We service telecom masts and substations in hill country, and crews wait hours for a relay or a tool. We need a heavy-lift coaxial octocopter to fly small parcels to them, built in our own workshop at 50 a year. It rides in a van, works in rain and dust, and lands on rough pads. The pilot needs a fixed forward view, and a steered day and thermal view with distance to judge the pad. Ground crew must be able to stop the motors from outside. Packs are charged on the bench with our 12-cell chargers, and changing them in the field must leave no loose fasteners. The cargo box must hang safely without power and come off by hand from a dead aircraft.

| Need | Target or limit |
|---|---|
| Payload | 5 kg |
| Largest parcel | 130 x 70 x 270 mm |
| Mass without payload | 22.8 kg |
| Hover with payload | 30 minutes |
| Landing pad, rotor tips included | 2.0 m circle |
| Rotor diameter, set by our test cage | up to 550 mm |
| Van space | 1,900 x 560 x 520 mm |
| Supply | 44.4 V nominal |
| Frame load, upward at each of four rotor stations | 294 N |
| Load on the box's suspension | 150 N |
| Steered camera | 15° up to straight down, 80° to each side |
| First failure in the power supply | controlled descent |
| Protection | IP56 |
| Build cost | 12,000 euros |

The designer's answer:

**1. Loads that size the aircraft**

- I size for 28.9 kg loaded, my estimate with 5 kg aboard. That is 284 N of weight, or 71 N at each rotor station.
- The frame load is harsher. 294 N at 650 mm from the centre, with a fold 190 mm out, gives 294 x 0.46 = 135 N m at the fold.
- I take a landing at 3 g: 28.9 x 9.81 x 3 / 4 = 213 N on each leg.

**2. Spread for the pad, folded for the van**

- Opposite rotor axes stand 1,300 mm apart. With 500 mm propellers the tips draw an 1,800 mm circle, and neighbouring discs stay 419 mm apart.
- Filling the pad with 1,500 mm would raise the moment at the fold by 22% (560 / 460 mm) for no need in the brief.
- The 500 mm propeller leaves 25 mm all round in the test cage.
- Detachable arms would pack shorter, but their power plugs would be opened in the rain. The arms therefore fold with their wires in place.
- All four folded aft would also be shorter, but would put eight motors behind the centre on skids that reach only 215 mm aft. The port arms fold aft and the starboard arms forward, by 130° or 45°.
- With the blades along the arms it measures 1,711 x about 500 x 465 mm.

**3. A fold that carries flight loads**

- Each 7075 knuckle sits between two 6 mm cheeks on two 8 mm pins, 32 mm apart. One is the pivot, the other the lock.
- The moment becomes 135 N m / 48 mm = 2.8 kN at each cheek, or 1.4 kN a pin. Over the 8 mm from cheek to bush this bends a pin to about 225 MPa, so the pins are hardened 420 stainless.
- A sprung plunger holds the folded arm.
- The arm is bought woven carbon tube, 38 x 34 mm. At the collar's edge it sees 294 N x 423 mm / 1,935 mm³ = 64 MPa. The dowel hole just outboard lies over the bonded spigot.

**4. Rotors above and below the arm**

- Two outrunners stand back to back in each pod and drive directly. The lower blades leave the lowest drum, 50.5 mm under the arm's axis, because at arm height they would strike it.
- At 210 rpm/V the motor gives 0.0455 N m/A: 1.4 N m at 31 A continuous and 2.7 N m at 59 A peak. Loaded hover needs about 1.1 N m, full speed 2.4 N m.
- 7,000 rpm takes 33.3 V, plus 53 A x 0.14 ohm = 7.4 V. That is 41 V: a fresh pack holds it under load, one at its nominal 44.4 V falls just short.
- I estimate 145 N for a pod at full speed, twice its share of the loaded weight.
- Two 6900 bearings carry each rotor. A screwed retainer takes the upper rotor's thrust; the lower rotor pushes straight onto its bearings.

**5. Blades for 800 a year**

- Laid-up carbon would be thinner at the root, but 800 hand-made blades a year work against the cost aim. Two moulds and PA6-GF30 serve it, at the price of a 30 x 9 mm root.
- Each blade pulls an estimated 1.8 kN at full speed. A 10 mm steel bush carries it in both jaws of the drum, and takes the screw's clamping so that creep cannot slacken it. Pull, thrust and drag together make an estimated 41 MPa at the blade's eye; whether damp PA6-GF30 bears that for long has to be shown by fatigue and overspeed runs before release.
- One bevelled corner stops a blade from entering the wrong drum or going in upside down.

**6. Two packs, two independent halves**

- One large pack would be a single failure. Two 16 Ah packs each feed four motors: the front pack the upper ones, the rear pack the lower ones. Either set still has one rotor at every corner and two of each hand.
- Together they hold 2 x 44.4 x 16 = 1,421 Wh. At an estimated 5 kW and a fifth in reserve, that is just over 13 minutes.
- Thirty minutes would take more than twice the packs, over 7 kg extra before their own weight is lifted. With that weight lifted too, these rotors never reach thirty, however many packs they carry. Even 550 mm rotors would save only about a tenth of the power. I keep the mass and report the shortfall.

**7. A flat frame round the packs**

- Two 3 mm 7075 plates lie 54 mm apart, with the milled arm roots between them. Laser-cut sheet serves the cost aim better than carbon plate.
- Two dowels in each face of a root back up the screws' grip: 148 N m / 57 mm / 2 = 1.3 kN each.
- The hull is four PA12 prints, which need no moulds at 50 a year. The canopy is formed 2 mm ASA, which lets the antennas work beneath it.
- Four captive screws release the canopy. The packs then lift out through the upper plate, and their straps stay in the cradles.

**8. Landing and cargo**

- Legs of 20 x 17 mm carbon tube splay 17° to skids 418 mm apart. A level 3 g landing bends them outward to 213 N x 86 mm / 375 mm³ = 49 MPa at the socket.
- Four cones guide the box in from 5 mm off. A spring shuts the latch, so it holds without power.
- Opening it takes the 12 N spring plus about 12 N of friction under a full box, against the actuator's 60 N. A pull rod does the same by hand.
- The small front door suits tools. The parcel needs the rear lid, whose opening is 146 x 84 mm.

**9. The steered camera**

- Three direct-drive motors, each rated 0.05 N m, turn about yaw, roll and pitch.
- A steel disc brings the 0.3 kg that yaws to within 0.5 mm of its axis: 0.3 x 9.81 x 0.0005 = 0.0015 N m per g sideways. A brass weight balances the pitch motor about the roll axis.
- Soft silicone balls separate the camera from rotor vibration.

**10. Wires, water and stopping**

- The speed controllers lie in the arm tubes, cooled by the rotors' wash. This keeps the hull free for the packs.
- Leads cross the fold inside the knuckle, with their slack coiled in the tube. Every lead has its own way in a rubber seal at the arm root and at the pod.
- A switch on the canopy cuts both power boards. A plug in the tail disarms the motors alone.

**Making**

- Laser-cut: frame, belly and gimbal plates, side panels, lower caps, clear windows.
- Milled: arm roots, knuckles, tip clamps and their caps, battery cradles, cargo lug.
- Turned, then milled, drilled or ground: pod housings, motor parts, hubs, leg fittings, pins.
- Powder-printed PA12: hull, box, skid tees, gimbal shells. Walls are mostly 2.5 to 4 mm.
- Moulded: blades. Vacuum-formed and routed: canopy. Etched and populated: power boards.
- Bought: carbon tubes, stators, magnet rings, bearings, controllers, packs, gimbal motors, latch, avionics.

**Assembly and service**

1. Bolt roots and standoffs to the lower plate; add hull and power boards.
2. Fit legs and skids.
3. Build motors, pods and arms; pin the arms in; plug in their leads.
4. Close the upper plate; fit avionics, nose camera and gimbal.
5. Screw in the cradles, then the belly mount, packs and canopy.
6. Hang the box. Test the motors bare, pull the arming plug, fit the blades, and put the plug back last.

**Check against the brief**

- Payload 5 kg: to be tested in flight; estimated thrust is twice the loaded weight.
- Parcel: met, through the 146 x 84 mm rear opening, with 303 mm of clear length behind it.
- Mass 22.8 kg: missed; estimated 23.9 kg. The plates and milled parts must lose 1.1 kg, plus whatever the stronger motors add; where they can spare it under the frame load has to be worked out.
- Hover 30 minutes: missed; about 13. This is the main weakness. Question to the buyer: do 13 minutes serve your nearer sites, or may the aircraft gain 6.2 kg for twice the packs? That brings only 13.6 x 2 / (35.1 / 28.9)^1.5 = 20 minutes, less what the larger hull round them costs. If half the supply then failed, four rotors would have to carry 35.1 x 9.81 / 4 = 86 N each instead of 71 N, and the stronger motors would have to be sized for that.
- Pad: met, 1,800 mm. Rotor: met, 500 mm. Van space: met, 1,711 x about 500 x 465 mm.
- Rough pads: not shown. If one leg takes the whole 3 g landing, it sees 4 x 49 = 196 MPa; tube, socket and printed tee have to be worked out for that, then drop-tested.
- Supply: met, 44.4 V. Bench charging: met, each 12-cell pack has a charging port.
- Frame load 294 N and suspension load 150 N: to be tested by proof loading.
- Steered camera: met, 20° up to 90° down and 90° to each side, with day and thermal cameras and a laser range finder. Fixed view: met by the nose camera.
- First failure in the power supply: missed with these motors, and to be tested with stronger ones. With one pack lost, four rotors need 71 N and about 41 A each, a third over their rating, with little thrust left to steer. It is a descent, not a flight. Stronger motors, with rotors of up to 550 mm, must give these four clear thrust to steer by; their size has to be worked out for a nearly empty pack, and they add mass.
- IP56: to be tested; the open rotor and gimbal motors are the doubtful places. The gimbal motors hold encoders and drivers, so they need seals or a sealed type first.
- Outside stop: missed while the rotors turn. The canopy switch can then be reached only through the 419 mm gap between their discs, so the pilot must stop them by radio first. The ground crew needs a hand-held radio stop that disarms all eight motors from beyond the rotors, as the tail plug does, and leaves its own receiver powered; how it is kept from acting in flight has to be worked out. The model below has none of the changes in this list yet, and must not be released before the crew's stop and the stronger rotor drives are in it.
- Pack change without loose fasteners: met, by captive screws and fixed straps. Box held without power and released by hand: met, by the sprung latch and about 24 N on its rod.
- Cost: not costed; every part and the workshop's hours must be priced against the 12,000 euros before release. Moulded blades, sheet plates, printed hull and bought tube serve it.

design.py (build123d, millimetres) builds the pieces and their assembly, and ends with product, the parts list, where each made piece names the folder of its shop programs. Its other words: bodies: what moves as one, the first standing still; joins: how the copies of a body hold; joints: a tree, each at 0 in the pose drawn; stops: copies that meet at the end of a range; cables: drawn only; order: each copy with the way it comes from, and how far; show: about six seconds of the product at work; carries: the load of its use; yearly: how many are made in a year; spec: the ratings, loads, sizes and flows of such a product; drives: what moves each axis; tools: tool points with their payload; balances: it walks, flies, swims or balances. Part 1 of 5:

FILE: design.py
"""Coaxial X8 cargo multirotor with folding arms. The nose points to -y, port is +x."""
from math import acos, atan2, cos, hypot, radians, sin, sqrt, tan

from build123d import *


# ---------------------------------------------------------------- main sizes
WHEELBASE = 1300
POD_R = WHEELBASE / 2
ARM_Z = 360
ARMS = {"front port": -45, "rear port": 45, "rear starboard": 135, "front starboard": 225}
UPPER_BLADE_ANGLES = (26, -26, 39, -22)
LOWER_BLADE_ANGLES = (30, -12, 20, -22)
PITCH = {2: 0.4, 3: 0.5, 4: 0.7, 5: 0.8, 6: 1, 8: 1.25}  # ISO metric coarse
CLEAR = {2: 2.4, 3: 3.4, 4: 4.5, 5: 5.5, 6: 6.6, 8: 8.4}
GLUE = 0.2  # on the diameter, round carbon tube
PILOT, SMALL_PILOT = 2.3, 1.7  # for 2.9 and 2.2 thread-forming screws in PA12
INSERT_D, INSERT_L, WASHER_T, SEALANT = 4, 4, 0.5, 0.2
SEAL_W, SEAL_T, SEAL_GROOVE = 3, 2, 1.4  # sponge round the hatches and under the sway posts, squeezed by 30%

# ---------------------------------------------------------------- motor, 6218 outrunner; z = 0 is the back of its carrier
POD_D = 74
UPPER_MOTOR_Z, LOWER_MOTOR_Z = 30, -5
STATOR_D, STATOR_BORE, STACK, STACK_Z, TEETH = 62, 27, 18, 10, 24
TOOTH_W, SHOE_T, SLOT_MOUTH, CORE_YOKE_R = 2.8, 1.2, 2, 17
COIL_SPAN, COIL_GAP, COIL_HEAD = (17.5, 29), 0.2, 3  # a coil's inner and outer end on its tooth, its gap to the next, and its height over the stack
RING_D, RING_H, RING_Z, POLES = 70, 20, 9, 28
AIR_GAP, MAGNET_T, MAGNET_GAP = 0.5, 1.8, 1.5  # the rest of the ring is its steel yoke
SHAFT_D, BEARING_D, BEARING_W = 10, 22, 6  # bearing 6900
CARRIER_D, CARRIER_FLANGE, CARRIER_TOP, MOTOR_PILOT_D, MOTOR_PILOT_H = 52, 6, 30, 28, 2
MOTOR_BOLT_R, MOTOR_WEB, LEAD_R, LEAD_D = 20, 4, 20, 8
PHASE_D, PHASE_WAY_R = 2.8, 1.85  # 12 AWG in PTFE, and the circle of its three ways in a motor's seal
MOTOR_BOLTS = [(sx * MOTOR_BOLT_R / sqrt(2), sy * MOTOR_BOLT_R / sqrt(2)) for sx in (1, -1) for sy in (1, -1)]
BELL_FLOOR, SHAFT_SEAT, SHAFT_TAP, SHAFT_RECESS_D, RETAINER_T = 33, 43, 10, 16, 2
BELL_BOTTOM, BELL_TOP, NECK_D, NECK_TOP = -1, 38, 50, 50
VENT_R, VENT_D, VENTS = 27, 10, 6
DRUM_BOTTOM, DRUM_TOP = 24, 53.5  # the lower blades leave the lowest drum, since at the arm's height they would strike it
LOWER_CAP_T, LOWER_CAP_SCREWS = 1.5, [(0, 12.5), (0, -12.5)]

# ---------------------------------------------------------------- propeller, 500 x 260
HUB_D, HUB_H, HUB_CAP_T, HUB_RECESS, HUB_RECESS_D, HUB_FLOOR, HUB_PILOT_D = 67, 22.5, 2.5, 1.5, 62, 5, 22
HUB_BOLTS = [(MOTOR_BOLT_R * cos(radians(a)), MOTOR_BOLT_R * sin(radians(a))) for a in (60, 120, 240, 300)]
HUB_BAR, HUB_POCKET_R, HUB_PILOT_DEPTH, HUB_CAP_SINK, HUB_BOLT_WAY = 17.5, 29.5, 3.5, 6.8, 7.5
HUB_THREAD, HUB_CAP_THREAD, LOWER_CAP_THREAD = 9, 7, 6
TANG_W, TANG_T, TANG_R, TANG_START, TANG_END, BLADE_LAND = 30, 9, 3, 9.7, 37, 0.9  # wider and thicker than a carbon blade's root
TANG_KEY = (8, 1.6)  # a bevel on the upper trailing corner, so that a blade enters only a hub of its own hand, and only upright
CUFF = {41: 0.95, 47: 0.72, 57: 0.33, 67: 0.08}  # the tang blends into the aerofoil: the share of its section that is left at each radius
CONING = 1  # the blade is moulded coned as far as its thrust would bend it, so that its root is only pulled
SLOT_PLAY, SLOT_FLOOR, BLADE_DEPTH, BLADE_BOLT_R = 0.15, 9.1, 8, 24  # the floor clears the stub of the blade's gate; the blade's middle lies BLADE_DEPTH under its drum's face
CORE_W, CORE_PITCH, CORE_WEB, CORE_SKIN, CORE_PIN = 1.6, 5.3, 3.7, 3.7, (13.3, 11, 2)  # narrow slots, and a pocket in each corner, keep the walls of the root under 4.5
CORE_STARTS, CORE_RAMP, CORE_END, CORE_RUN_OUT = (33.5, 30.5, BLADE_BOLT_R - CORE_W / 2), (28, 31), 66, (-1.2, 18.5)  # by radius; the height of their floors' ends in the middle, and its slope across the blade
BLADE_BUSH_D, BLADE_BUSH_HEAD, BLADE_BUSH_SPIGOT, BLADE_BUSH_BORE, BLADE_BUSH_SINK = 10, 13, 1.5, 5.3, 11.2
BLADE = [  # radius, leading edge, trailing edge
    (41, 15, -15, 5.6, 0.5, 0.5), (47, 15.5, -16, 5.5, 0.6, 5), (57, 17.8, -22.5, 5, 0.75, 13), (67, 19, -33, 4.4, 0.9, 19), (77, 19, -40.5, 4.2, 1, 21),
    (88, 18.2, -41, 4, 1, 21), (100, 17.1, -38.5, 3.9, 1, 20), (116, 15.6, -34.7, 3.7, 1, 18.5), (138, 13.5, -29.5, 3.3, 1, 16.5), (166, 10.8, -22.9, 2.9, 1, 14),
    (194, 8.2, -16.3, 2.4, 1, 12), (220, 5.7, -10.2, 2, 1, 11), (240, 3.6, -5.3, 1.6, 1, 10), (250, 1.8, -2.2, 1.3, 1, 10)]

# ---------------------------------------------------------------- pod housing and tip clamp; the arm comes from -x
HOUSING_H, HOUSING_BORE, SKIRT_BORE, SKIRT_TOP, PLATE_BORE = 50, 64, 71.2, -12.5, 54
WIRE_D, WIRE_Z, POD_SEAL = 18, 10, (1.2, 4)  # the seal's depth under the skin and its thickness
POD_WAYS = [(2.6, -2.5), (3.2, 3.6), (5.6, 0)]  # across and height of each controller's phase leads in that seal
MT60, PHASE_X, PHASE_Y = (7.2, 4.1, 12, 16, 7.7), -18, 8.2  # pitch, radius round a pin, lengths of socket, plug and spigot; where the two mated pairs lie
TRAY_Z, TRAY_T, TRAY_LIP, TRAY_FOOT, TRAY_SCREWS, TIE = 5.5, 2, 1.8, 3, [(-LEAD_R, 0), (0, -LEAD_R)], (-8.5, 2.5, 1)  # the tie's x, width and thickness
POD_SCREW_Z = (21, -8.5)
SADDLE_END, SADDLE_W, SADDLE_NOSE_H, SADDLE_SLOPE_X, WING_T, STRIP_W, STRIP_Y = -72, 44, 21.5, -42, 3, 12, 42
RIB_Y, RIB_H, RIB_R, PINCH_X, PINCH_Y, SLIT, SOCKET_DEPTH, CAP_GAP = 31, 14, 4, -57, 26.3, 1.5, 30, 0.5
SOCKET_END = SADDLE_END + SOCKET_DEPTH
SADDLE_GROOVE = (-53, 18, 7, 21)  # x, length, width, floor
INDEX_D, INDEX_L, INDEX_HOLE, TIP_INDEX_X = 4, 6, 4.02, -57  # a dowel at each end of the tube keeps the rotors' axis upright and the pod on
ESC_X, ESC_L, ESC_GAP, ESC_PAD, ESC_KEY = -46, 105, 2, (90, 22, 3), 4  # the two controllers lie in the tube's end, and the tip's dowel reaches ESC_KEY into them
DRAIN_D = 2  # under the tube, behind the controllers

# ---------------------------------------------------------------- arm and fold; the knuckle's origin lies between its two pins
TUBE_D, TUBE_BORE = 38, 34
PIN_R, PIN_Y, PIN_D, BUSH_D, BUSH_L, BUSH_FLANGE = 190, 16, 8, 10, 10, 1
FORK_DEPTH, FORK_PLAY = 10, 0.1  # the fork's floor behind the pins, and the knuckle's clearance to it
KNUCKLE_H, KNUCKLE_R, KNUCKLE_FACE, SPIGOT_L, SPIGOT_BORE, SPIGOT_DEPTH, LEAD_IN = 39.9, FORK_DEPTH - FORK_PLAY, 19, 50, 28, 40, 0.5
LONG_FOLD, SHORT_FOLD = 130, 45  # the port arms fold aft and the starboard arms forward, so that it still stands
COLLAR_D, COLLAR_L, COLLAR_LIP = 42, 18, 2
ROOT_INDEX_X = 50  # the dowel under the tube, in the knuckle's spigot
TUBE_START = PIN_R + KNUCKLE_FACE + COLLAR_LIP
TUBE_L = POD_R + SOCKET_END - TUBE_START
ROOT_H, FORK_GAP, CHEEK_R, ROOT_INSIDE, ROOT_BACK = 54, 42, 9, 70, -72
PIN_SHANK_L, PIN_TIP, PIN_RELIEF, PIN_L, PIN_HEAD, PIVOT_KEY, PIVOT_KEY_DEPTH, KNOB_D, KNOB_H = 52.2, 6, 1.6, 58.5, 3, 4, 3.5, 14, 6
PIN_NECK, PIN_UNDERCUT = 4.6, (0.8, 7.5)  # the relief of the thread, and the width and diameter of the grinding wheel's under the head
PIN_NUT = (8.7, 0.9, 11, 4)  # self-clinching nut M6: its shank and body, each across and high
CATCH_R, CATCH_LOBE, CATCH_PIN, CATCH_REACH, CATCH_STROKE, CATCH_BODY, CATCH_HOLE = 14.4, 7, 5, 5.5, 6, 12, (5.3, 6)  # index plunger M8 under the lower cheek
SHORT_CATCH, LONG_CATCH = -45, -22  # its direction from the pivot
LOCK_GROOVE = (-3, 1.3, 6.4)  # z, width and diameter, for an O-ring 6.5 x 1 that keeps the pin from shaking loose
ROOT_SCREWS = [(77, 146), (77, 125), (77, 104), (86, 92)]
ROOT_DOWELS, DOWEL_D, DOWEL_L, DOWEL_SEAT, DOWEL_HOLE = [(84, 114.5), (84, 135.5)], 5, 10, 4.98, 5.1
ROOT_RECESS = (34, 32, 3.5)  # length, height, depth
ROOT_THREAD, ACCESSORY_THREAD, LEG_THREAD = 8.5, 12, 15
ROOT_POCKET = (92, 116, 149, 28)  # floor x, from y, to y, height
WIRE_POCKET = (-55, -12, 15, -10, 19)  # floor along the arm, from and to across, from and to in height
ACCESSORY, STUD_L, STUD_RELIEF, ANTENNA_BASE_H, CLEAT_D, CLEAT_H, CLEAT_BAR_Z = (122, 112), 8, 1.6, 30, 9, 15, 10.5
ANTENNA_BASE_D, ANTENNA_GROOVE = 22, (ANTENNA_BASE_H - 5, 2, 0.8)  # z, width and depth, under the collar
SMA_D, SMA_PITCH, SMA_DEPTH, COAX_HOLE = 6.35, 0.706, 8, 3  # SMA, 1/4-36 UNS

# ---------------------------------------------------------------- landing gear
LEG_TOP, SPLAY, LEG_D, LEG_BORE = (112, 108), 17, 20, 17
LEG_SEAT, SOCKET_D, SOCKET_L, SOCKET_FLOOR, SOCKET_SHOULDER, SOCKET_SCREW, SOCKET_BORE, SOCKET_HEAD_ROOM = 5, 27, 44, 7, 15.5, 25, 20.05, 13.5
PLUG_L, PLUG_BORE, PLUG_SOLID = 44, 12, 20  # the plug that is bonded into the top of each leg
SKID_D, SKID_BORE, SKID_L, SKID_CAP_D, SKID_CAP_L, SKID_CAP_END = 25, 22, 430, 31, 42, 5
CAP_SCREW_Z, CAP_SCREW_ANGLES = 20, (55, 125)
TEE_D, TEE_L, TEE_H, TEE_FLOOR, TEE_BLEND = 30, 56, 46, 15, 4
SKID_Z = SKID_CAP_D / 2

# ---------------------------------------------------------------- body
HULL = [(48, -262), (97, -135), (97, 140), (64, 225)]  # the port half of its plan
PLATE_T, WALL, TAIL_WALL, HULL_LIP_Z = 3, 3, 4, 383
ROOT_BOTTOM, ROOT_TOP = ARM_Z - ROOT_H / 2, ARM_Z + ROOT_H / 2
BELLY_Z, DECK_Z = ROOT_BOTTOM - PLATE_T, ROOT_TOP + PLATE_T
DECK_INSET, RIM_SEAL_T = 4.3, 4
RIM_Z, BAND_TOP, BAND_STEP, SHOULDER_Z, CANOPY_TOP = 375, 383, 1.4, 400, 444
CANOPY_R, CANOPY_T, CANOPY_DRAFT, PLATEAU, NOSE_BROW = 4, 2, 3, (35, 163), (36, 404)
CANOPY_BEAD = (6, 0.8)  # the strips along its brow and its shoulders: width and rise
RIM_SCREW_Z, NOSE_POST, TAIL_POST, POST_D = 379, (32, -246), (44, 208), 8
RIM_STUD, RIM_SLOT = (4, 2.6, 7, 1.5), (5, 2.3)  # shoulder and head, each across and high; the canopy drops over them in open slots, so wide and so far above them
CAPTIVE_L, CAPTIVE_THREAD, CAPTIVE_NECK, CAPTIVE_RECESS, CAPTIVE_TRAVEL = 8, 3.5, 2.3, (5.6, 2), 3.8  # the canopy's four top screws alone hold it down, and stay in it
NOSE_BOSSES, SIDE_BOSSES, TAIL_BOSSES = [(44, -251), (78, -165)], [(89, -58), (89, 58)], [(60, 216), (79, 165)]
STANDOFFS, STANDOFF_D, STANDOFF_THREAD = [(82, 0), (58, -183), (58, 183)], 8, 9
PANEL_L, PANEL_H, PANEL_T, PANEL_Z, PANEL_SCREW = 96, 32, 1.5, 353, (42, 10)
NOSE_PANEL = (90, 20, 15, 2)  # its middle along the hull's edge, half length, half height and rise
NOSE_SEAM, NOSE_RIVETS = (111, 1, 0.6), [(8, RIM_Z - 5), (6, BELLY_Z + 3)]  # along the hull's edge; the seam's width and depth, and the rivets' heights
SIDE_HATCH = (-36, 36, -12, 12, 4)  # its sides and corner radius; the way to the motor plugs
PACK, PACK_Y, PACK_R, PACK_OUTLET = (134, 147, 74), 98.5, 5, (20, -20, 10, 13)  # the outlet's half width, from y, to y and height
CRADLE_T, CRADLE_H, CRADLE_RIM, CRADLE_SCREWS = 5.5, 11, 2, [(30, -23.5), (30, 57.5)]
PACK_PAD_T, PACK_LEAD_IN, PACK_HANDLE = 0.5, 2, (25, 8, 14)  # the pad under the pack; its handle's half width, y and height
PACK_SEAT = CRADLE_T + PACK_PAD_T
STRAP_Y, STRAP_W, STRAP_T, STRAP_WAY, BUCKLE_X = (-42, 38), 20, 1.2, 1.5, 22
BAY = (69.5, 22.5, 174.5)  # half width, from y, to y
BOARD_L, BOARD_H, BOARD_T, BOARD_Y, BOARD_HOLES = 108, 50, 2.4, 8, [(sx * 31, sy * 21) for sx in (1, -1) for sy in (1, -1)]
BOARD_R, CARRIER_POST_X, BAY_NOTCH = 2, 58, (26, 6)
XT60, BLADE_PLUG = (15.5, 8.2, 7.65, 16), (32, 10, 24.5, 12)  # width, height, from the pins to the mouth, plug beyond the mouth
XT60_PINS, BLADE_PINS = (7.2, 2.7), ((3, 8, 13), 3.2)  # pitch and hole; the three pins of a pole, from the middle, and their hole
MOTOR_SOCKET_Y, PACK_SOCKET_X, PACK_SOCKET_Y = 9.5, -3, 12.5
HEADERS, HEADER_PITCH, HEADER_PEG = {"supply": (19.4, 4), "switch": (-22.6, 2)}, 2.5, (3.2, 1.7)  # latching Nano-Fit at the board's top edge, by x and pins a row; the pegs' place under the edge and their hole
CONTROLLER_X, CONTROLLER_FEET = 49, (17, 16)
DAMPER_D, DAMPER_H, DAMPER_HOLE, DAMPER_BEAD, DAMPER_WALLS = 9, 6, 4.5, (6.2, 1.5), {"controller": 0.5, "gimbal": 1}  # hollow silicone damping balls, buttoned into their holes
PROCESSOR_Y, RADIO_Y, MODULE_EARS = -208, 199, 33
DECK_HOLES, NOSE_HOLE, DECK_HOLE_D = [(80, 40), (80, -40), (46, 190)], (0, -243), 11  # cable ways
COMPASS, COMPASS_EARS, COMPASS_BOSS, HEADING_Y = (14, 352), 14, 6, 140  # x and z in the tail, and the second GNSS antenna
ARMING, ARMING_D, ARMING_PITCH = (-40, 354), 12, 1  # x and z of the arming plug in the tail
GNSS_Y, GNSS_SCREW_X, STUB, SWITCH = -95, 29, (-56, 20), (56, 72)

# ---------------------------------------------------------------- cameras
CAMERA_Z, CAMERA_FRONT, CAMERA_BREAK, CAMERA_WALL = 353, -315, -278, 2.5
CAMERA_BACK_SECTION = [(20, 333), (33, 343), (33, 362), (23, 374.5)]
CAMERA_FRONT_SECTION = [(19, 333), (30, 341), (30, 360), (20, 372)]
CAMERA_SCREW_Y, CAMERA_SCREW_Z, CAMERA_EARS, BEZEL_D = -270, (348.5, 356.5), 19, 28
CAMERA_RECESS = (15, 6, 1)  # in each upper bevel, round a small screw head: length, width, depth
HEAD_Y, HEAD_W, HEAD_L, HEAD_H, HEAD_R = -298, 54, 38, 37, 9
HEAD_Z = 297  # low enough to roll through its whole range at any pitch and yaw
YAW_Y, GIMBAL_FEET, GIMBAL_WALL, YAW_HOLE = -280.5, (17, 12), 3, 32  # the yaw motor hangs in the nose camera's housing, over the gimbal's centre of mass
YAW_WEIGHT_D, YAW_WEIGHT_T, YAW_NOSE_R = 30, 10, 10.5  # a steel disc behind the roll motor brings the centre of mass to within 0.5 of the yaw axis
CAMERA_BODY, NOSE_SEAL_D = (14, 12), 12  # across and deep
NOSE_WAYS = [(0, 2.8, 2.5), (-3.2, 0, 1.4), (-1.1, -2.2, 1.4), (1.1, -2.2, 1.4), (3.2, 0, 1.4)]  # across, height and diameter of the nose camera's lead and the gimbal's four
SERVO_D, SERVO_H, SERVO_BASE_R, SERVO_BELL_R, SERVO_BORE = 28, 13, 9.5, 7, 6
SERVO_STOP_R, SERVO_STOP_PIN, SERVO_STOP_PLAY, SERVO_SWING = 9.7, 1.5, 0.2, 100  # each gimbal motor's limit pin runs in an arc in its bell, so that a dead gimbal can't wind up its leads
PITCH_FACE, YOKE_BACK, YOKE_BAR, YOKE_H, EAR_D, EAR_IN, EAR_OUT, EAR_CAP_D, YOKE_ARM_X = 23, 32, 8, 16, 35, 28, 39, 30, (30, 34)
HEAD_ROOM, HEAD_LID_Y, LID_SCREWS, BLOCK_SCREWS = (-24, 20, 22.4), 10, [(-2, 14.5), (-2, -14.5)], [(-14, 0), (10, 0)]
EAR_CAP_DEPTH, TRUNNION_BORE, WEIGHT_D, WEIGHT_T = 2.5, 5, 23, 3.5  # a brass weight in the idler ear balances the pitch motor
IDLER_SEAT, IDLER_W = 19.02, 5  # bearing 6800, bonded
WINDOWS = [(-10.5, 25, 22), (12.5, 14, 20)]  # x, width, height
SMALL_PANE_Z = 5  # the small window has two panes: acrylic for the range finder above, germanium for the thermal camera below

# ---------------------------------------------------------------- cargo; the box's origin is the middle of its underside
BOX, BOX_Y, BOX_Z, BOX_WALL, BOX_R = (190, 330, 110), -15, 190, 2.5, 7
RISER, WELL = (152, 314, 18), (60, 130, 20)
SWAY_POSTS, BELLY_T, BELLY_PLATE, POST_BORE, POST_SEAT = (60, 100), 5, (144, 224), 9.2, 6  # four M5 on 200 x 120
POST_D_TOP, POST_D_TIP, POST_CONE, POST_PLAY, FUNNEL = 16, 11, 22, 0.25, (22, 6)  # the cones find their funnels from 5.5 off, before the lug reaches the latch
PAD_D, PAD_T, PAD_GAP, FUNNEL_WALL = 26, 4, 3.5, 4
LATCH_Z, LATCH_TRAVEL, LATCH_SCREWS, LATCH_SLOT, LATCH_FLARE = 313, 20, [(17.5, -26), (17.5, 42)], 11, (1.5, 3)
LUG_T, LUG_BORE, LUG_EYE_D, LUG_SCREW_X = 8, 12, 10, 19
LATCH_EAR, LATCH_HOLE, BOLT_D, BOLT_NOSE = 5.5, (28, 15.5), 8, (1.5, 4)
ROD_D, ROD_Z, ROD_THREAD, ROD_END, ROD_HOOK, ROD_BEND = 3, 322, 7, 158, 22, 6  # the latch's hand release runs aft over the box, and ends in a finger hook behind it
BOLT_TAB, GUIDE_Y, GUIDE_SCREW_X, GUIDE_EAR = (5, 9), 105, 9, 2.5  # the tab's width and length
DOOR_HINGE, DOOR_SWING, DOOR_KNUCKLE, DOOR_T, DOOR_RIB, DOOR_SCREW, BOX_VENT = (68, -170.5), 180, 4.5, 3, 1.5, (-68, 20), (48, 95)
DOOR_TOP, LINTEL = 74, (75.5, 83, 90, 103)  # the door ends under the gimbal's sweep, and its top rail stays on the box
BOX_HATCH, REAR_HATCH = (-58, 54, 11, 68, 5), (-73, 73, 12, 96, 5)  # the rear one takes parcels to 144 x 82
REAR_LID, REAR_LID_RIM, REAR_SCREWS = (-89, 89, 6, 104, 5), 16, [(82.5, 54), (-82.5, 54)]
THUMB_L, THUMB_CLIP, THUMB_TRAVEL, THUMB_RECESS = 12, 7.5, 4.2, 2  # captive thumb screws M4: the clip's far face under the head, and the way they back out
DOOR_STRAPS, BOX_LUGS, HINGE_PIN = [(14, 22), (60, 68)], [(4, 13.8), (68.5, 75), (90, 102)], (6, 90)
HINGE_TABS, BOX_RIVETS, SIDE_RIVETS, BOX_TOE = (18, 64, 86), [(88, 101), (88, 8)], [(-125, 86), (-40, 75), (155, 34)], (16, 5)
RISER_RIBS, RISER_TABS, RISER_RIB, RISER_BEAD, PAD_BEVEL = (40, 66), (-110, 0, 110), (8, 2), 1.5, 9  # by x on its ends and by y on its sides; their width and rise

BASE, TOP = (Align.CENTER, Align.CENTER, Align.MIN), (Align.CENTER, Align.CENTER, Align.MAX)
FLIP = Rot(180, 0, 0)


# ================================================================ sketch and feature helpers
def outline(points, plane=Plane.XY):
    """A closed sketch through (x, y), or (x, y, corner radius)."""
    with BuildSketch(plane) as sketch:
        Polygon(*[p[:2] for p in points], align=None)
        for p in points:
            if len(p) > 2:
                fillet(sketch.vertices().sort_by_distance((p[0], p[1], 0))[0], p[2])
    return sketch.sketch


def window(x0, x1, y0, y1, radius=0, plane=Plane.XY):
    """A rectangular sketch between four sides."""
    with BuildSketch(plane) as sketch:
        with Locations(((x0 + x1) / 2, (y0 + y1) / 2)):
            RectangleRounded(abs(x1 - x0), abs(y1 - y0), radius) if radius else Rectangle(abs(x1 - x0), abs(y1 - y0))
    return sketch.sketch


def hatch(sides, grow=0, plane=Plane.XY):
    x0, x1, y0, y1, radius = sides
    return window(x0 - grow, x1 + grow, y0 - grow, y1 + grow, radius + grow, plane)


def chamfered(points):
    """The corners of a turned section: (r, z), or (r, z, chamfer)."""
    out = []
    for k, p in enumerate(points):
        if len(p) == 2:
            out.append(p)
            continue
        for q in (points[k - 1], points[(k + 1) % len(points)]):
            share = p[2] / hypot(q[0] - p[0], q[1] - p[1])
            out.append((p[0] + (q[0] - p[0]) * share, p[1] + (q[1] - p[1]) * share))
    return out


def section(points):
    return outline(chamfered(points), Plane.XZ)


def face_at(origin, normal):
    """A place on a face: z points out of the material."""
    return Location(Plane(origin, z_dir=normal))


def radial(radius, angle, z):
    way = (cos(radians(angle)), sin(radians(angle)), 0)
    return face_at((radius * way[0], radius * way[1], z), way)


def on(z, points, up=1):
    return [face_at((x, y, z), (0, 0, up)) for x, y in points]


def both(points):
    return [(side * x, y) for x, y in points for side in (1, -1)]


def four(x, y):
    return both([(x, y), (x, -y)])


def ring(radius, count, start=0):
    return [(radius * cos(radians(start + 360 * k / count)), radius * sin(radians(start + 360 * k / count))) for k in range(count)]


def bore(places, d, depth, above=0):
    with Locations(*[place * Pos(0, 0, above) for place in places]):
        Cylinder(d / 2, depth + above, align=TOP, mode=Mode.SUBTRACT)


def dowel_seat(places, d, depth):
    """A blind reamed hole, drilled a little deeper."""
    bore(places, d, depth)
    bore(places, round(d - 0.2, 1), depth + 1.5)


def boss(places, d, height):
    with Locations(*places):
        Cylinder(d / 2, height, align=BASE)


def tap(places, d, depth):
    """A blind thread, drilled three pitches deeper."""
    bore(places, d, depth)
    bore(places, d - PITCH[d], depth + 3 * PITCH[d])


def rivet_heads(places):
    """Printed with the piece that they stand on"""
    with Locations(*places):
        Cone(1.7, 1.1, 0.8, align=BASE)


def block(x0, x1, y0, y1, z0, z1, radius=0, mode=Mode.ADD):
    extrude(window(x0, x1, y0, y1, radius, Plane.XY.offset(z0)), z1 - z0, mode=mode)


def thread(male, d, start, end, pitch=None):
    return {"male": male, "d": d, "pitch": pitch or PITCH[d], "from": list(start), "to": list(end)}


# ================================================================ standard parts
def make_cap_screw(d, length):
    """ISO 4762"""
    head, key = {2: (3.8, 1.5), 3: (5.5, 2.5), 4: (7, 3), 5: (8.5, 4), 8: (13, 6)}[d]
    with BuildPart() as screw:
        revolve(section([(0, -length), (d / 2, -length), (d / 2, 0), (head / 2, 0), (head / 2, d, d / 10), (0, d)]), Axis.Z)
        hex_socket(d, key, 0.55 * d)
    return screw.part


def make_button_screw(d, length):
    """ISO 7380"""
    head, high, key = {3: (5.7, 1.65, 2), 4: (7.6, 2.2, 2.5), 5: (9.5, 2.75, 3), 6: (10.5, 3.3, 4)}[d]
    with BuildPart() as screw:
        revolve(section([(0, -length), (d / 2, -length), (d / 2, 0), (head / 2, 0), (head / 2, high / 5), (0.42 * head, 0.6 * high), (0.25 * head, high), (0, high)]), Axis.Z)
        hex_socket(high, key, 0.6 * high)
    return screw.part


def make_captive_screw():
    """An M3 button head with a thin neck, on which a washer keeps it in its cover."""
    with BuildPart() as screw:
        add(make_button_screw(3, CAPTIVE_L))
        revolve(window(CAPTIVE_NECK / 2, 2, CAPTIVE_THREAD - CAPTIVE_L, 0, plane=Plane.XZ), Axis.Z, mode=Mode.SUBTRACT)
    return screw.part


def make_rim_stud():
    """A low-head shoulder screw M3; its shoulder bears on z = 0."""
    d, length, head, high = RIM_STUD
    with BuildPart() as stud:
        revolve(section([(0, -INSERT_L), (1.5, -INSERT_L, 0.3), (1.5, 0), (d / 2, 0), (d / 2, length), (head / 2, length, 0.4), (head / 2, length + high, 0.7), (0, length + high)]), Axis.Z)
        hex_socket(length + high, 2, 1.2)
    return stud.part


def make_countersunk_screw(d, length):
    """ISO 10642"""
    with BuildPart() as screw:
        revolve(section([(0, -length), (d / 2, -length), (d / 2, -0.62 * d), (1.12 * d, 0), (0, 0)]), Axis.Z)
        hex_socket(0, 2 * d / 3, 0.45 * d)
    return screw.part


def make_set_screw(d, length):
    """ISO 4026"""
    with BuildPart() as screw:
        Cylinder(d / 2, length, align=TOP)
        hex_socket(0, d / 2, 1.2)
    return screw.part


def make_tapping_screw(d, length):
    head, high = {2.2: (4.2, 1.8), 2.9: (5.5, 2.4)}[d]
    with BuildPart() as screw:
        revolve(section([(0, -length), (0.3, -length), (d / 2, 0.8 * d - length), (d / 2, 0), (head / 2, 0), (head / 2, high, 0.9), (0, high)]), Axis.Z)
        with Locations(Pos(0, 0, high), Pos(0, 0, high) * Rot(0, 0, 90)):
            Box(d * 0.9, d / 5, 1, align=TOP, mode=Mode.SUBTRACT)
    return screw.part


def make_dowel(d, length):
    """ISO 2338"""
    return make_turned([(0, 0), (d / 2, 0, d / 10), (d / 2, length, d / 10), (0, length)])


def make_e_clip():
    """DIN 6799, for a groove of 2.3"""
    with BuildPart() as clip:
        with BuildSketch():
            Circle(3)
            Circle(1.15, mode=Mode.SUBTRACT)
            with Locations((2, 0)):
                Rectangle(4, 1.94, mode=Mode.SUBTRACT)
        extrude(amount=0.6)
    return clip.part


def hex_socket(z, across, depth):
    with BuildSketch(Plane.XY.offset(z)) as hexagon:
        RegularPolygon(across / 2, 6, major_radius=False)
    extrude(hexagon.sketch, -depth, mode=Mode.SUBTRACT)


def make_sleeve(outside, inside, z0, z1):
    """Carbon tube, bearing rings, inserts and bushes."""
    with BuildPart() as sleeve:
        revolve(section([(inside / 2, z0), (outside / 2, z0), (outside / 2, z1), (inside / 2, z1)]), Axis.Z)
    return sleeve.part


def make_turned(points):
    """A standard part that is round all over."""
    with BuildPart() as piece:
        revolve(section(points), Axis.Z)
    return piece.part


def make_nut(across, height, inside):
    with BuildPart() as nut:
        with BuildSketch():
            RegularPolygon(across / 2, 6, major_radius=False)
            Circle(inside / 2, mode=Mode.SUBTRACT)
        extrude(amount=height)
    return nut.part


def make_o_ring(inside, cord):
    with BuildPart() as seal:
        Torus((inside + cord) / 2, cord / 2)
    return seal.part


def make_damper(wall, below, above):
    """A hollow ball on z = 0, with a neck and a bead for the sheet at each end."""
    (bead, rise), neck, ball = DAMPER_BEAD, DAMPER_HOLE / 2, DAMPER_D / 2
    seat, hollow, top = bead / 2, neck - 1, DAMPER_H + above
    with BuildPart() as damper:
        with BuildSketch(Plane.XZ):
            with BuildLine():
                Polyline((hollow, wall), (hollow, -below - rise), (neck, -below - rise), (seat, -below), (neck, -below), (neck, 0), (seat, 0))
                ThreePointArc((seat, 0), (ball, DAMPER_H / 2), (seat, DAMPER_H))
                Polyline((seat, DAMPER_H), (neck, DAMPER_H), (neck, top), (seat, top), (neck, top + rise), (hollow, top + rise), (hollow, DAMPER_H - wall), (seat - wall / 2, DAMPER_H - wall))
                ThreePointArc((seat - wall / 2, DAMPER_H - wall), (ball - wall, DAMPER_H / 2), (seat - wall / 2, wall))
                Line((seat - wall / 2, wall), (hollow, wall))
            make_face()
        revolve(axis=Axis.Z)
    return damper.part


def make_hatch_seal(sides):
    """Sponge strip in the rebate round a hatch; the cover lies on z = 0."""
    floor = Plane.XY.offset(-SEAL_GROOVE)
    with BuildPart() as seal:
        extrude(hatch(sides, SEAL_W, floor), SEAL_T)
        extrude(hatch(sides, 0, floor), SEAL_T, mode=Mode.SUBTRACT)
    return seal.part


# ================================================================ motor
BEARING_SEAT = BEARING_D / 2 - 0.005  # K7
FAR_SEAT = BEARING_W - MOTOR_PILOT_H + 0.1  # deeper than the bearing, so that the spacer alone sets the pair apart
CARRIER_SECTION = [
    (BEARING_SEAT, -MOTOR_PILOT_H, 0.3), (MOTOR_PILOT_D / 2 - 0.02, -MOTOR_PILOT_H, 0.4), (MOTOR_PILOT_D / 2 - 0.02, 0), (CARRIER_D / 2, 0, 0.4),
    (CARRIER_D / 2, CARRIER_FLANGE, 0.4), (15, CARRIER_FLANGE), (15, STACK_Z), (STATOR_BORE / 2 - 0.025, STACK_Z), (STATOR_BORE / 2 - 0.025, CARRIER_TOP, 0.5),
    (BEARING_SEAT, CARRIER_TOP, 0.3), (BEARING_SEAT, CARRIER_TOP - BEARING_W), (9.75, CARRIER_TOP - BEARING_W),
    (9.75, FAR_SEAT), (BEARING_SEAT, FAR_SEAT)]
SHAFT_END, SHAFT_BORE = 0.6 - MOTOR_PILOT_H, SHAFT_D + 0.02  # the retainer draws bell, spacers and inner rings up to the shaft's head
SHAFT_SECTION = [(0, SHAFT_END), (SHAFT_D / 2, SHAFT_END, 0.5), (SHAFT_D / 2, SHAFT_SEAT), (7.5, SHAFT_SEAT), (7.5, SHAFT_SEAT + 2.5, 0.4), (0, SHAFT_SEAT + 2.5)]
SPACER_L, SHIM_L = CARRIER_TOP + MOTOR_PILOT_H - 2 * BEARING_W, BELL_FLOOR - CARRIER_TOP
RING_SEAT = [(SHAFT_BORE / 2, SHAFT_SEAT, 0.5), (SHAFT_BORE / 2, BELL_FLOOR), (33, BELL_FLOOR), (33, RING_Z + RING_H), (RING_D / 2 + 0.025, RING_Z + RING_H)]
BELL_GROOVE, BELL_RING = (BELL_TOP - 3.5, 0.9, 0.5), (33, 3, 0.8)  # z or radius, width, depth: round its side, and inside the rim of its top
UPPER_BELL_SECTION = [
    *RING_SEAT, (RING_D / 2 + 0.025, BELL_BOTTOM, 0.5), (POD_D / 2, BELL_BOTTOM, 0.4), (POD_D / 2, BELL_TOP, 1), (NECK_D / 2, BELL_TOP), (NECK_D / 2, NECK_TOP, 0.5),
    (HUB_PILOT_D / 2 - 0.02, NECK_TOP), (HUB_PILOT_D / 2 - 0.02, NECK_TOP + 3, 0.5), (SHAFT_RECESS_D / 2, NECK_TOP + 3, 0.3), (SHAFT_RECESS_D / 2, SHAFT_SEAT)]
LOWER_BELL_SECTION = [*RING_SEAT, (RING_D / 2 + 0.025, DRUM_BOTTOM, 0.4), (POD_D / 2, DRUM_BOTTOM, 0.5), (POD_D / 2, DRUM_TOP, 0.3), (SHAFT_RECESS_D / 2, DRUM_TOP, 0.3), (SHAFT_RECESS_D / 2, SHAFT_SEAT)]
HUB_SECTION = [(0, HUB_PILOT_DEPTH), (HUB_PILOT_D / 2, HUB_PILOT_DEPTH), (HUB_PILOT_D / 2, 0, 0.4), (HUB_D / 2, 0, 1), (HUB_D / 2, HUB_H, 0.3), (HUB_RECESS_D / 2, HUB_H, 0.3), (HUB_RECESS_D / 2, HUB_H - HUB_RECESS), (0, HUB_H - HUB_RECESS)]
HUB_CAP_SECTION = [(CLEAR[3] / 2, -HUB_RECESS), (HUB_RECESS_D / 2 - 0.05, -HUB_RECESS, 0.4), (HUB_RECESS_D / 2 - 0.05, 0), (HUB_D / 2, 0, 0.3), (HUB_D / 2, HUB_CAP_T, 1), (HUB_CAP_SINK / 2, HUB_CAP_T), (CLEAR[3] / 2, HUB_CAP_T - (HUB_CAP_SINK - CLEAR[3]) / 2)]
BUSH_SEAT, BUSH_END = TANG_T / 2 - BLADE_DEPTH, -TANG_T / 2 - BLADE_DEPTH - BLADE_BUSH_SPIGOT
BLADE_BUSH_SECTION = [
    (BLADE_BUSH_BORE / 2, BUSH_END), (BLADE_BUSH_D / 2 - 0.015, BUSH_END, 0.3), (BLADE_BUSH_D / 2 - 0.015, BUSH_SEAT), (BLADE_BUSH_HEAD / 2 - 0.02, BUSH_SEAT, 0.3),
    (BLADE_BUSH_HEAD / 2 - 0.02, 0, 0.2), (BLADE_BUSH_SINK / 2, 0), (BLADE_BUSH_BORE / 2, (BLADE_BUSH_BORE - BLADE_BUSH_SINK) / 2)]
BLADE_BOLTS = both([(BLADE_BOLT_R, 0)])


def washer_section(inside, length):
    """Rings that bear on the inner race of a 6900 only."""
    return [(inside / 2, 0, 0.2), (6.75, 0, 0.2), (6.75, length, 0.2), (inside / 2, length, 0.2)]


def make_stator_carrier():
    with BuildPart() as carrier:
        revolve(section(CARRIER_SECTION), Axis.Z)
        bore(on(CARRIER_FLANGE, MOTOR_BOLTS), 4, CARRIER_FLANGE)
        bore(on(CARRIER_FLANGE, [(0, -LEAD_R)]), LEAD_D, CARRIER_FLANGE)
    return carrier.part


def make_stator_core():
    with BuildPart() as core:
        with BuildSketch(Plane.XY.offset(STACK_Z)):
            Circle(STATOR_D / 2)
            Circle(STATOR_D / 2 - SHOE_T, mode=Mode.SUBTRACT)
            with PolarLocations(STATOR_D / 2, TEETH, 180 / TEETH):
                Rectangle(4 * SHOE_T, SLOT_MOUTH, mode=Mode.SUBTRACT)
            with PolarLocations(0, TEETH):
                Rectangle((STATOR_D - SHOE_T) / 2, TOOTH_W, align=(Align.MIN, Align.CENTER))
            Circle(CORE_YOKE_R)
            Circle(STATOR_BORE / 2, mode=Mode.SUBTRACT)
        extrude(amount=STACK)
    return core.part


def make_stator_winding():
    """Seven turns on each tooth, in star with two parallel paths. Each coil widens with its slots."""
    flank = [(r, r * tan(radians(180 / TEETH)) - COIL_GAP / 2) for r in COIL_SPAN]
    with BuildPart() as winding:
        with BuildSketch(Plane.XY.offset(STACK_Z - COIL_HEAD)):
            with PolarLocations(0, TEETH):
                Polygon(*[(x, -y) for x, y in flank], *reversed(flank), align=None)
        extrude(amount=STACK + 2 * COIL_HEAD)
        with Locations((0, 0, STACK_Z)):
            with PolarLocations(sum(COIL_SPAN) / 2, TEETH):
                Box(COIL_SPAN[1] - COIL_SPAN[0], TOOTH_W, STACK, align=BASE, mode=Mode.SUBTRACT)
        revolve(window(CORE_YOKE_R, 22.5, STACK_Z - COIL_HEAD, STACK_Z - 1, plane=Plane.XZ), Axis.Z)  # the phase links
    return winding.part


def make_magnet_ring():
    with BuildPart() as rotor:
        with BuildSketch(Plane.XY.offset(RING_Z)):
            Circle(RING_D / 2)
            Circle(STATOR_D / 2 + AIR_GAP, mode=Mode.SUBTRACT)
            with PolarLocations(STATOR_D / 2 + AIR_GAP, POLES):
                Rectangle(2 * MAGNET_T, MAGNET_GAP, mode=Mode.SUBTRACT)
        extrude(amount=RING_H)
    return rotor.part


def make_motor_shaft():
    with BuildPart() as shaft:
        revolve(section(SHAFT_SECTION), Axis.Z)
        tap(on(SHAFT_END, [(0, 0)], -1), 5, SHAFT_TAP)
    return shaft.part


def make_bearing_spacer():
    with BuildPart() as spacer:
        revolve(section(washer_section(SHAFT_D + 0.1, SPACER_L)), Axis.Z)
    return spacer.part


def make_bell_spacer():
    with BuildPart() as spacer:
        revolve(section(washer_section(SHAFT_D + 0.1, SHIM_L)), Axis.Z)
    return spacer.part


def make_shaft_retainer():
    with BuildPart() as retainer:
        revolve(section(washer_section(CLEAR[5], RETAINER_T)), Axis.Z)
    return retainer.part


def make_upper_bell():
    (z, width, depth), (radius, across, sunk) = BELL_GROOVE, BELL_RING
    with BuildPart() as bell:
        revolve(section(UPPER_BELL_SECTION), Axis.Z)
        revolve(window(POD_D / 2 - depth, POD_D, z, z + width, plane=Plane.XZ), Axis.Z, mode=Mode.SUBTRACT)
        revolve(window(radius - across / 2, radius + across / 2, BELL_TOP - sunk, BELL_TOP, plane=Plane.XZ), Axis.Z, mode=Mode.SUBTRACT)
        bore(on(NECK_TOP, ring(VENT_R, VENTS, 30)), VENT_D, NECK_TOP - BELL_FLOOR)
        tap(on(NECK_TOP, HUB_BOLTS), 4, HUB_THREAD)
    return bell.part


def hub_pockets(z):
    """The two pockets beside the bar that carries the blades."""
    with BuildSketch(Plane.XY.offset(z)) as pockets:
        Circle(HUB_POCKET_R)
        Rectangle(POD_D, 2 * HUB_BAR, mode=Mode.SUBTRACT)
        fillet(pockets.vertices(), 3.5)
    return pockets.sketch


def tang(plane, trailing=-1, upper=1, grow=0):
    """The section of a blade's root; trailing and upper are the signs of its keyed corner."""
    y, z, (wide, deep) = TANG_W / 2 + grow, TANG_T / 2 + grow, TANG_KEY
    corners = [(-y, -z, TANG_R + grow), (y, -z, TANG_R + grow), (y, z - deep, TANG_R + grow), (y - wide, z, 2 * TANG_R), (-y, z, TANG_R + grow)]
    points = [(trailing * a, upper * b, radius) for a, b, radius in corners]
    return outline(points if trailing * upper > 0 else points[::-1], plane)


def blade_slot(z, side, hand, upper):
    """The slot of a blade that lies on the inner jaw with its middle at z. hand is 1 for an anticlockwise rotor; upper is -1 in the lower bell, which hangs upside down."""
    return tang(Plane((side * SLOT_FLOOR, 0, z + SLOT_PLAY), x_dir=(0, 1, 0), z_dir=(1, 0, 0)), -side * hand * upper, upper, SLOT_PLAY)


def blade_seats(top, bottom, hand, upper):
    """Two slots, each crossed by the seat of a bush and the thread of its screw."""
    for side in (1, -1):
        extrude(blade_slot(top - BLADE_DEPTH, side, hand, upper), POD_D / 2, (side, 0, 0), mode=Mode.SUBTRACT)
    bore(on(top, BLADE_BOLTS), BLADE_BUSH_HEAD, BLADE_DEPTH)
    bore(on(top, BLADE_BOLTS), BLADE_BUSH_D, -BUSH_END)
    bore(on(top, BLADE_BOLTS), 5, top - bottom)


def lower_bell(hand):
    with BuildPart() as bell:
        revolve(section(LOWER_BELL_SECTION), Axis.Z)
        extrude(hub_pockets(BELL_FLOOR), DRUM_TOP - BELL_FLOOR, mode=Mode.SUBTRACT)
        blade_seats(DRUM_TOP, BELL_FLOOR, hand, -1)
        tap(on(DRUM_TOP, LOWER_CAP_SCREWS), 3, LOWER_CAP_THREAD)
    return bell.part


def make_lower_bell_ccw():
    return lower_bell(1)


def make_lower_bell_cw():
    return lower_bell(-1)


def make_lower_cap():
    with BuildPart() as cap:
        with BuildSketch():
            Circle(POD_D / 2 - 0.3)
            with Locations(*LOWER_CAP_SCREWS):
                Circle(CLEAR[3] / 2, mode=Mode.SUBTRACT)
            with Locations(*[p for a in (65, 90, 115) for p in ring(24, 2, a)]):  # cooling air and drain
                Circle(4, mode=Mode.SUBTRACT)
        extrude(amount=LOWER_CAP_T)
    return cap.part


def hub(hand):
    top = HUB_H - HUB_RECESS
    with BuildPart() as drum:
        revolve(section(HUB_SECTION), Axis.Z)
        extrude(hub_pockets(HUB_FLOOR), top - HUB_FLOOR, mode=Mode.SUBTRACT)
        bore(on(top, HUB_BOLTS), HUB_BOLT_WAY, top - HUB_FLOOR)
        bore(on(HUB_FLOOR, HUB_BOLTS), CLEAR[4], HUB_FLOOR)
        blade_seats(top, 0, hand, 1)
        tap(on(top, [(0, 0)]), 3, HUB_CAP_THREAD)
    return drum.part


def make_hub_ccw():
    return hub(1)


def make_hub_cw():
    return hub(-1)

def make_blade_bush():
    """Both jaws carry it. Its screw draws the flange onto the tang and the spigot onto its seat, so that creep can't slacken the screw."""
    with BuildPart() as bush:
        revolve(section(BLADE_BUSH_SECTION), Axis.Z)
    return bush.part


def make_hub_cap():
    with BuildPart() as cap:
        revolve(section(HUB_CAP_SECTION), Axis.Z)
    return cap.part


def coning(radius):
    return (radius - TANG_END) * tan(radians(CONING))


def chord_point(row, share, lift=0):
    """A point of a blade section: share of the chord behind the leading edge, lift above the chord line."""
    radius, lead, trail, *_, angle = row
    y = lead + (trail - lead) * share
    return Vector(radius, y, y * tan(radians(angle)) + coning(radius) + lift)


def aerofoil(row):
    """The back and the face of a blade section, each from the leading to the trailing edge."""
    thickness, back = row[3:5]
    shape = [(0, 0), (0.08, 0.58), (0.3, 1), (0.62, 0.76), (1, 0)]
    upper = [chord_point(row, s, BLADE_LAND / 2 + t * back * (thickness - BLADE_LAND)) for s, t in shape]
    lower = [chord_point(row, s, -BLADE_LAND / 2 - t * (1 - back) * (thickness - BLADE_LAND)) for s, t in shape]
    return [Edge.make_spline(points, parameters=[0, 0.14, 0.36, 0.65, 1]) for points in (upper, lower)]


def tang_sides(root):
    """The edges of the tang's back and of its face, from the leading to the trailing edge."""
    edges = root.edges().sort_by(lambda edge: -edge.center().Y)[1:-1]
    return [[edge if (edge @ 0).Y > (edge @ 1).Y else edge.reversed() for edge in edges if edge.center().Z * side > 0] for side in (1, -1)]


def blade_section(row, root):
    """The aerofoil of a row, mixed with its share of the tang's section; every flat and corner of the tang runs on into it."""
    share, slope, sides = CUFF.get(row[0], 0), tan(radians(row[-1])), []

    def mixed(foil, flat):
        return foil * (1 - share) + Vector(foil.X, flat.Y, flat.Z + flat.Y * slope + coning(foil.X)) * share

    for curve, edges in zip(aerofoil(row), tang_sides(root)):
        whole, start, steps = sum(edge.length for edge in edges), 0, [k / 4 for k in range(5)]
        sides.append([])
        for edge in edges:
            part = edge.length / whole
            points = [mixed(curve @ min(start + part * t, 1), edge @ t) for t in steps]
            ways = [mixed((curve % min(start + part * t, 1)) * curve.length, (edge % t) * whole) * part for t in (0, 1)]
            sides[-1].append(Edge.make_spline(points, ways, parameters=steps, scale=False))
            start += part
    upper, lower = sides
    return Face(Wire([*upper, Edge.make_line(upper[-1] @ 1, lower[-1] @ 1), *lower, Edge.make_line(lower[0] @ 0, upper[0] @ 0)]))


def core_plan(z, lanes, end):
    """A slot round the back of the eye, which leaves a strap round the bush, and straight ones along the pull."""
    with BuildSketch(Plane.XY.offset(z)) as slots:
        with Locations((BLADE_BOLT_R, 0)):
            SlotArc(CenterArc((0, 0), 2 * CORE_PITCH, 90, 180, mode=Mode.PRIVATE), CORE_W)
        for lane in lanes:
            start = CORE_STARTS[abs(lane)]
            with Locations(((start + end) / 2, lane * CORE_PITCH)):
                SlotOverall(end - start, CORE_W)
        with Locations(*[(CORE_PIN[0], side * CORE_PIN[1]) for side in (1, -1)]):
            Circle(CORE_PIN[2] / 2)
    return slots.sketch


def root_cores():
    """The slots in the underside: they deepen beyond the eye, and run out in the blend without a step."""
    floor, (height, slope), lanes = TANG_T / 2 - CORE_SKIN, CORE_RUN_OUT, range(-2, 3)
    with BuildPart() as cores:
        extrude(core_plan(-TANG_T / 2 - 1, lanes, CORE_END), TANG_T, taper=1)
        for lane in lanes:
            end = height + lane * CORE_PITCH * tan(radians(slope))
            roof = [(0, -CORE_WEB / 2), (CORE_RAMP[0], -CORE_WEB / 2, 3), (CORE_RAMP[1], floor, 3), (TANG_END, floor), (CORE_END, end), (CORE_END, TANG_T), (0, TANG_T)]
            extrude(outline(roof, Plane.XZ.offset(-lane * CORE_PITCH)), CORE_PITCH / 2, both=True, mode=Mode.SUBTRACT)
    return cores.part


def make_blade_ccw():
    """It pulls 1.83 kN at 7,000 rpm. With thrust and drag that is 41 MPa at the eye, 34 at the ends of the slots and 26 in the blend, and half of that in the hover. Blades are weighed and paired by moment."""
    root, cores = tang(Plane.YZ.offset(TANG_END)), root_cores()
    with BuildPart() as blade:
        loft([root.face(), *[blade_section(row, root) for row in BLADE]])
        extrude(root, TANG_END - TANG_START, (-1, 0, 0))
        add(cores, mode=Mode.SUBTRACT)
        extrude(core_plan(TANG_T / 2, (-2, 2), CORE_RAMP[0]), (CORE_WEB - TANG_T) / 2, taper=1, mode=Mode.SUBTRACT)
        bore(on(TANG_T / 2, BLADE_BOLTS[:1]), BLADE_BUSH_D + 0.1, TANG_T)
    return blade.part


def make_blade_cw():
    with BuildPart() as blade:
        add(mirror(make_blade_ccw(), Plane.XZ, mode=Mode.PRIVATE))
    return blade.part


# ================================================================ speed controllers and their phase plugs
def make_speed_controller():
    """44 cm3, potted, with its leads moulded in. Its half-round case lies in thermal paste on the tube's wall, which the rotors' wash cools: 9 W and 20 K in the hover."""
    with BuildPart() as esc:
        with BuildSketch(Plane.YZ.offset(ESC_X)):
            Circle(TUBE_BORE / 2 - 0.02)
            split(bisect_by=Plane.YZ.offset(ESC_GAP / 2))
        extrude(amount=-ESC_L)
        chamfer(esc.edges().filter_by(GeomType.CIRCLE), 0.8)
        bore(on(TUBE_BORE / 2, [(TIP_INDEX_X, 0)]) + on(-TUBE_BORE / 2, [(TIP_INDEX_X, 0)], -1), INDEX_D + 0.1, ESC_KEY + 0.5)
    return esc.part


def make_controller_pad():
    """It sticks to both cases and makes one cartridge of them; squeezed by a third, it presses them onto the tube."""
    length, high, thick = ESC_PAD
    with BuildPart() as pad:
        with Locations((ESC_X - ESC_L / 2, 0, 0)):
            Box(length, thick, high)
    return pad.part


PHASE_PINS = [(-MT60[0] / 2, MT60[1]), (0, MT60[1] + MT60[0] * sin(radians(60))), (MT60[0] / 2, MT60[1])]  # across and height
PHASE_END = PHASE_X + MT60[2] + MT60[3]


def phase_section(x, radius):
    """The rounded triangle that lies within radius of the three pins."""
    with BuildSketch(Plane.YZ.offset(x)) as sketch:
        Polygon(*reversed(PHASE_PINS), align=None)
        offset(amount=radius)
    return sketch.sketch


def make_phase_socket():
    """MT60-F: three 3.5 bullets in a triangle, with the solder cups under its sheath. It lies on z = 0, and passes the pod's wire hole."""
    _, radius, length, _, spigot = MT60
    with BuildPart() as socket:
        extrude(phase_section(0, radius), length, (1, 0, 0))
        extrude(phase_section(length, radius - 0.85), spigot, (1, 0, 0))
    return socket.part


def make_phase_plug():
    """MT60-M"""
    _, radius, start, length, spigot = MT60
    with BuildPart() as plug:
        extrude(phase_section(start, radius), length, (1, 0, 0))
        extrude(phase_section(start, radius - 0.85), spigot + 0.2, (1, 0, 0), mode=Mode.SUBTRACT)
    return plug.part


TRAY_HALF, POD_FLOOR = PHASE_Y + MT60[0] / 2 + MT60[1], LOWER_MOTOR_Z + MOTOR_WEB
TRAY_SEATS = on(POD_FLOOR + TRAY_FOOT, TRAY_SCREWS)


def make_plug_tray():
    """It bridges the lower motor's shaft and screws; between its lips the mated plugs can't part."""
    with BuildPart() as tray:
        block(PHASE_X - 2, PHASE_END + 2, -TRAY_HALF, TRAY_HALF, TRAY_Z - TRAY_T, TRAY_Z + TRAY_LIP, 1)
        block(PHASE_X - 0.3, PHASE_END + 0.3, -TRAY_HALF, TRAY_HALF, TRAY_Z, TRAY_Z + TRAY_LIP, mode=Mode.SUBTRACT)
        boss(on(POD_FLOOR, TRAY_SCREWS), 9.5, TRAY_Z - POD_FLOOR)
        bore(TRAY_SEATS, CLEAR[3], TRAY_FOOT)
        bore(TRAY_SEATS, 6.2, 0, above=TRAY_Z + TRAY_LIP)
    return tray.part


def make_plug_tie():
    """Round both sockets and the tray; its head is left out"""
    (x, width, thick), radius = TIE, MT60[1]
    side = [(PHASE_Y + PHASE_PINS[2][0], TRAY_Z), *[(PHASE_Y + y, TRAY_Z + z) for y, z in PHASE_PINS[:0:-1]]]
    with BuildPart() as tie:
        for grow, mode in ((thick, Mode.ADD), (0, Mode.SUBTRACT)):
            with BuildSketch(Plane.YZ.offset(x)):
                Polygon(*side, *[(-y, z) for y, z in reversed(side)], align=None)
                offset(amount=radius + grow)
                add(window(-TRAY_HALF - grow, TRAY_HALF + grow, TRAY_Z - TRAY_T, TRAY_Z))
                split(bisect_by=Plane.XZ.offset(TRAY_T + grow - TRAY_Z), keep=Keep.BOTTOM)
            extrude(amount=width / 2, both=True, mode=mode)
    return tie.part


PHASE_WAYS = ring(PHASE_WAY_R, 3, 90)


def make_seal(d, length, ways):
    """A split rubber plug that grips each lead, given by x, y and diameter, in a way of its own."""
    with BuildPart() as seal:
        Cylinder(d / 2, length, align=BASE)
        for x, y, lead_d in ways:
            bore(on(length, [(x, y)]), lead_d, length)
    return seal.part


# ================================================================ pod and arm
HOUSING_SECTION = [
    (POD_D / 2, -HOUSING_H / 2, 0.4), (POD_D / 2, HOUSING_H / 2, 0.8), (HOUSING_BORE / 2, HOUSING_H / 2, 0.5), (HOUSING_BORE / 2, LOWER_MOTOR_Z + MOTOR_WEB),
    (MOTOR_PILOT_D / 2, LOWER_MOTOR_Z + MOTOR_WEB), (MOTOR_PILOT_D / 2, LOWER_MOTOR_Z, 0.4), (HOUSING_BORE / 2, LOWER_MOTOR_Z), (HOUSING_BORE / 2, SKIRT_TOP),
    (SKIRT_BORE / 2, SKIRT_TOP), (SKIRT_BORE / 2, -HOUSING_H / 2, 0.3)]
PLATE_SEAT = HOUSING_H / 2 - UPPER_MOTOR_Z
MOTOR_PLATE_SECTION = [
    (MOTOR_PILOT_D / 2, 0, 0.4), (34, 0, 0.5), (34, PLATE_SEAT), (HOUSING_BORE / 2 - 0.025, PLATE_SEAT), (HOUSING_BORE / 2 - 0.025, PLATE_SEAT - 8, 0.5),
    (PLATE_BORE / 2, PLATE_SEAT - 8, 0.3), (PLATE_BORE / 2, -MOTOR_WEB), (MOTOR_PILOT_D / 2, -MOTOR_WEB)]
COLLAR_SECTION = [(TUBE_BORE / 2, 0, 0.3), (COLLAR_D / 2, 0, 0.8), (COLLAR_D / 2, COLLAR_L, 0.8), ((TUBE_D + GLUE) / 2, COLLAR_L, 0.4), ((TUBE_D + GLUE) / 2, COLLAR_LIP), (TUBE_BORE / 2, COLLAR_LIP)]
PIN_SHANK = [  # the ground shank takes the shear in both cheeks; the M6 tip only keeps it in
    (0, -PIN_L), (PIN_TIP / 2, -PIN_L, 0.6), (PIN_TIP / 2, -PIN_SHANK_L), (PIN_D / 2 - 0.015, -PIN_SHANK_L, 0.4), (PIN_D / 2 - 0.015, 0)]
PIVOT_SECTION = [*PIN_SHANK, (6, 0), (6, PIN_HEAD, 0.8), (0, PIN_HEAD)]
LOCK_SECTION = [*PIN_SHANK, (KNOB_D / 2, 0, 0.5), (KNOB_D / 2, KNOB_H, 0.8), (0, KNOB_H)]
WIRE_PLACE = face_at((-POD_D / 2, 0, WIRE_Z), (-1, 0, 0))
STUD = [(3, -STUD_L, 0.6), (3, 0)]  # M6
ANTENNA_BASE_SECTION = [
    (COAX_HOLE / 2, -STUD_L), *STUD, (ANTENNA_BASE_D / 2, 0, 0.5), (ANTENNA_BASE_D / 2, ANTENNA_BASE_H, 1), (SMA_D / 2, ANTENNA_BASE_H), (SMA_D / 2, ANTENNA_BASE_H - SMA_DEPTH),
    (2.825, ANTENNA_BASE_H - SMA_DEPTH), (2.825, ANTENNA_BASE_H - SMA_DEPTH - 3), (COAX_HOLE / 2, ANTENNA_BASE_H - SMA_DEPTH - 3)]
CLEAT_SECTION = [(0, -STUD_L), *STUD, (CLEAT_D / 2, 0), (CLEAT_D / 2, CLEAT_H, 1), (0, CLEAT_H)]


def sideways(x, y, z):
    """Two places that face +y and -y."""
    return [face_at((x, side * y, z), (0, side, 0)) for side in (1, -1)]


def motor_holes(top, lead_y):
    bore(on(top, MOTOR_BOLTS), CLEAR[4], MOTOR_WEB)
    bore(on(top, [(0, lead_y)]), LEAD_D, MOTOR_WEB)


def make_pod_housing():
    with BuildPart() as housing:
        revolve(section(HOUSING_SECTION), Axis.Z)
        motor_holes(POD_FLOOR, LEAD_R)
        bore(on(POD_FLOOR, TRAY_SCREWS), 3, MOTOR_WEB)
        bore(sideways(0, POD_D / 2, POD_SCREW_Z[0]), CLEAR[4], 6)
        bore(sideways(0, POD_D / 2, POD_SCREW_Z[1]), 4, 6)
        bore([WIRE_PLACE], WIRE_D, 8)
    return housing.part


def make_motor_plate():
    with BuildPart() as plate:
        revolve(section(MOTOR_PLATE_SECTION), Axis.Z)
        motor_holes(0, -LEAD_R)
        bore(sideways(0, HOUSING_BORE / 2, POD_SCREW_Z[0] - UPPER_MOTOR_Z), 4, 6)
    return plate.part
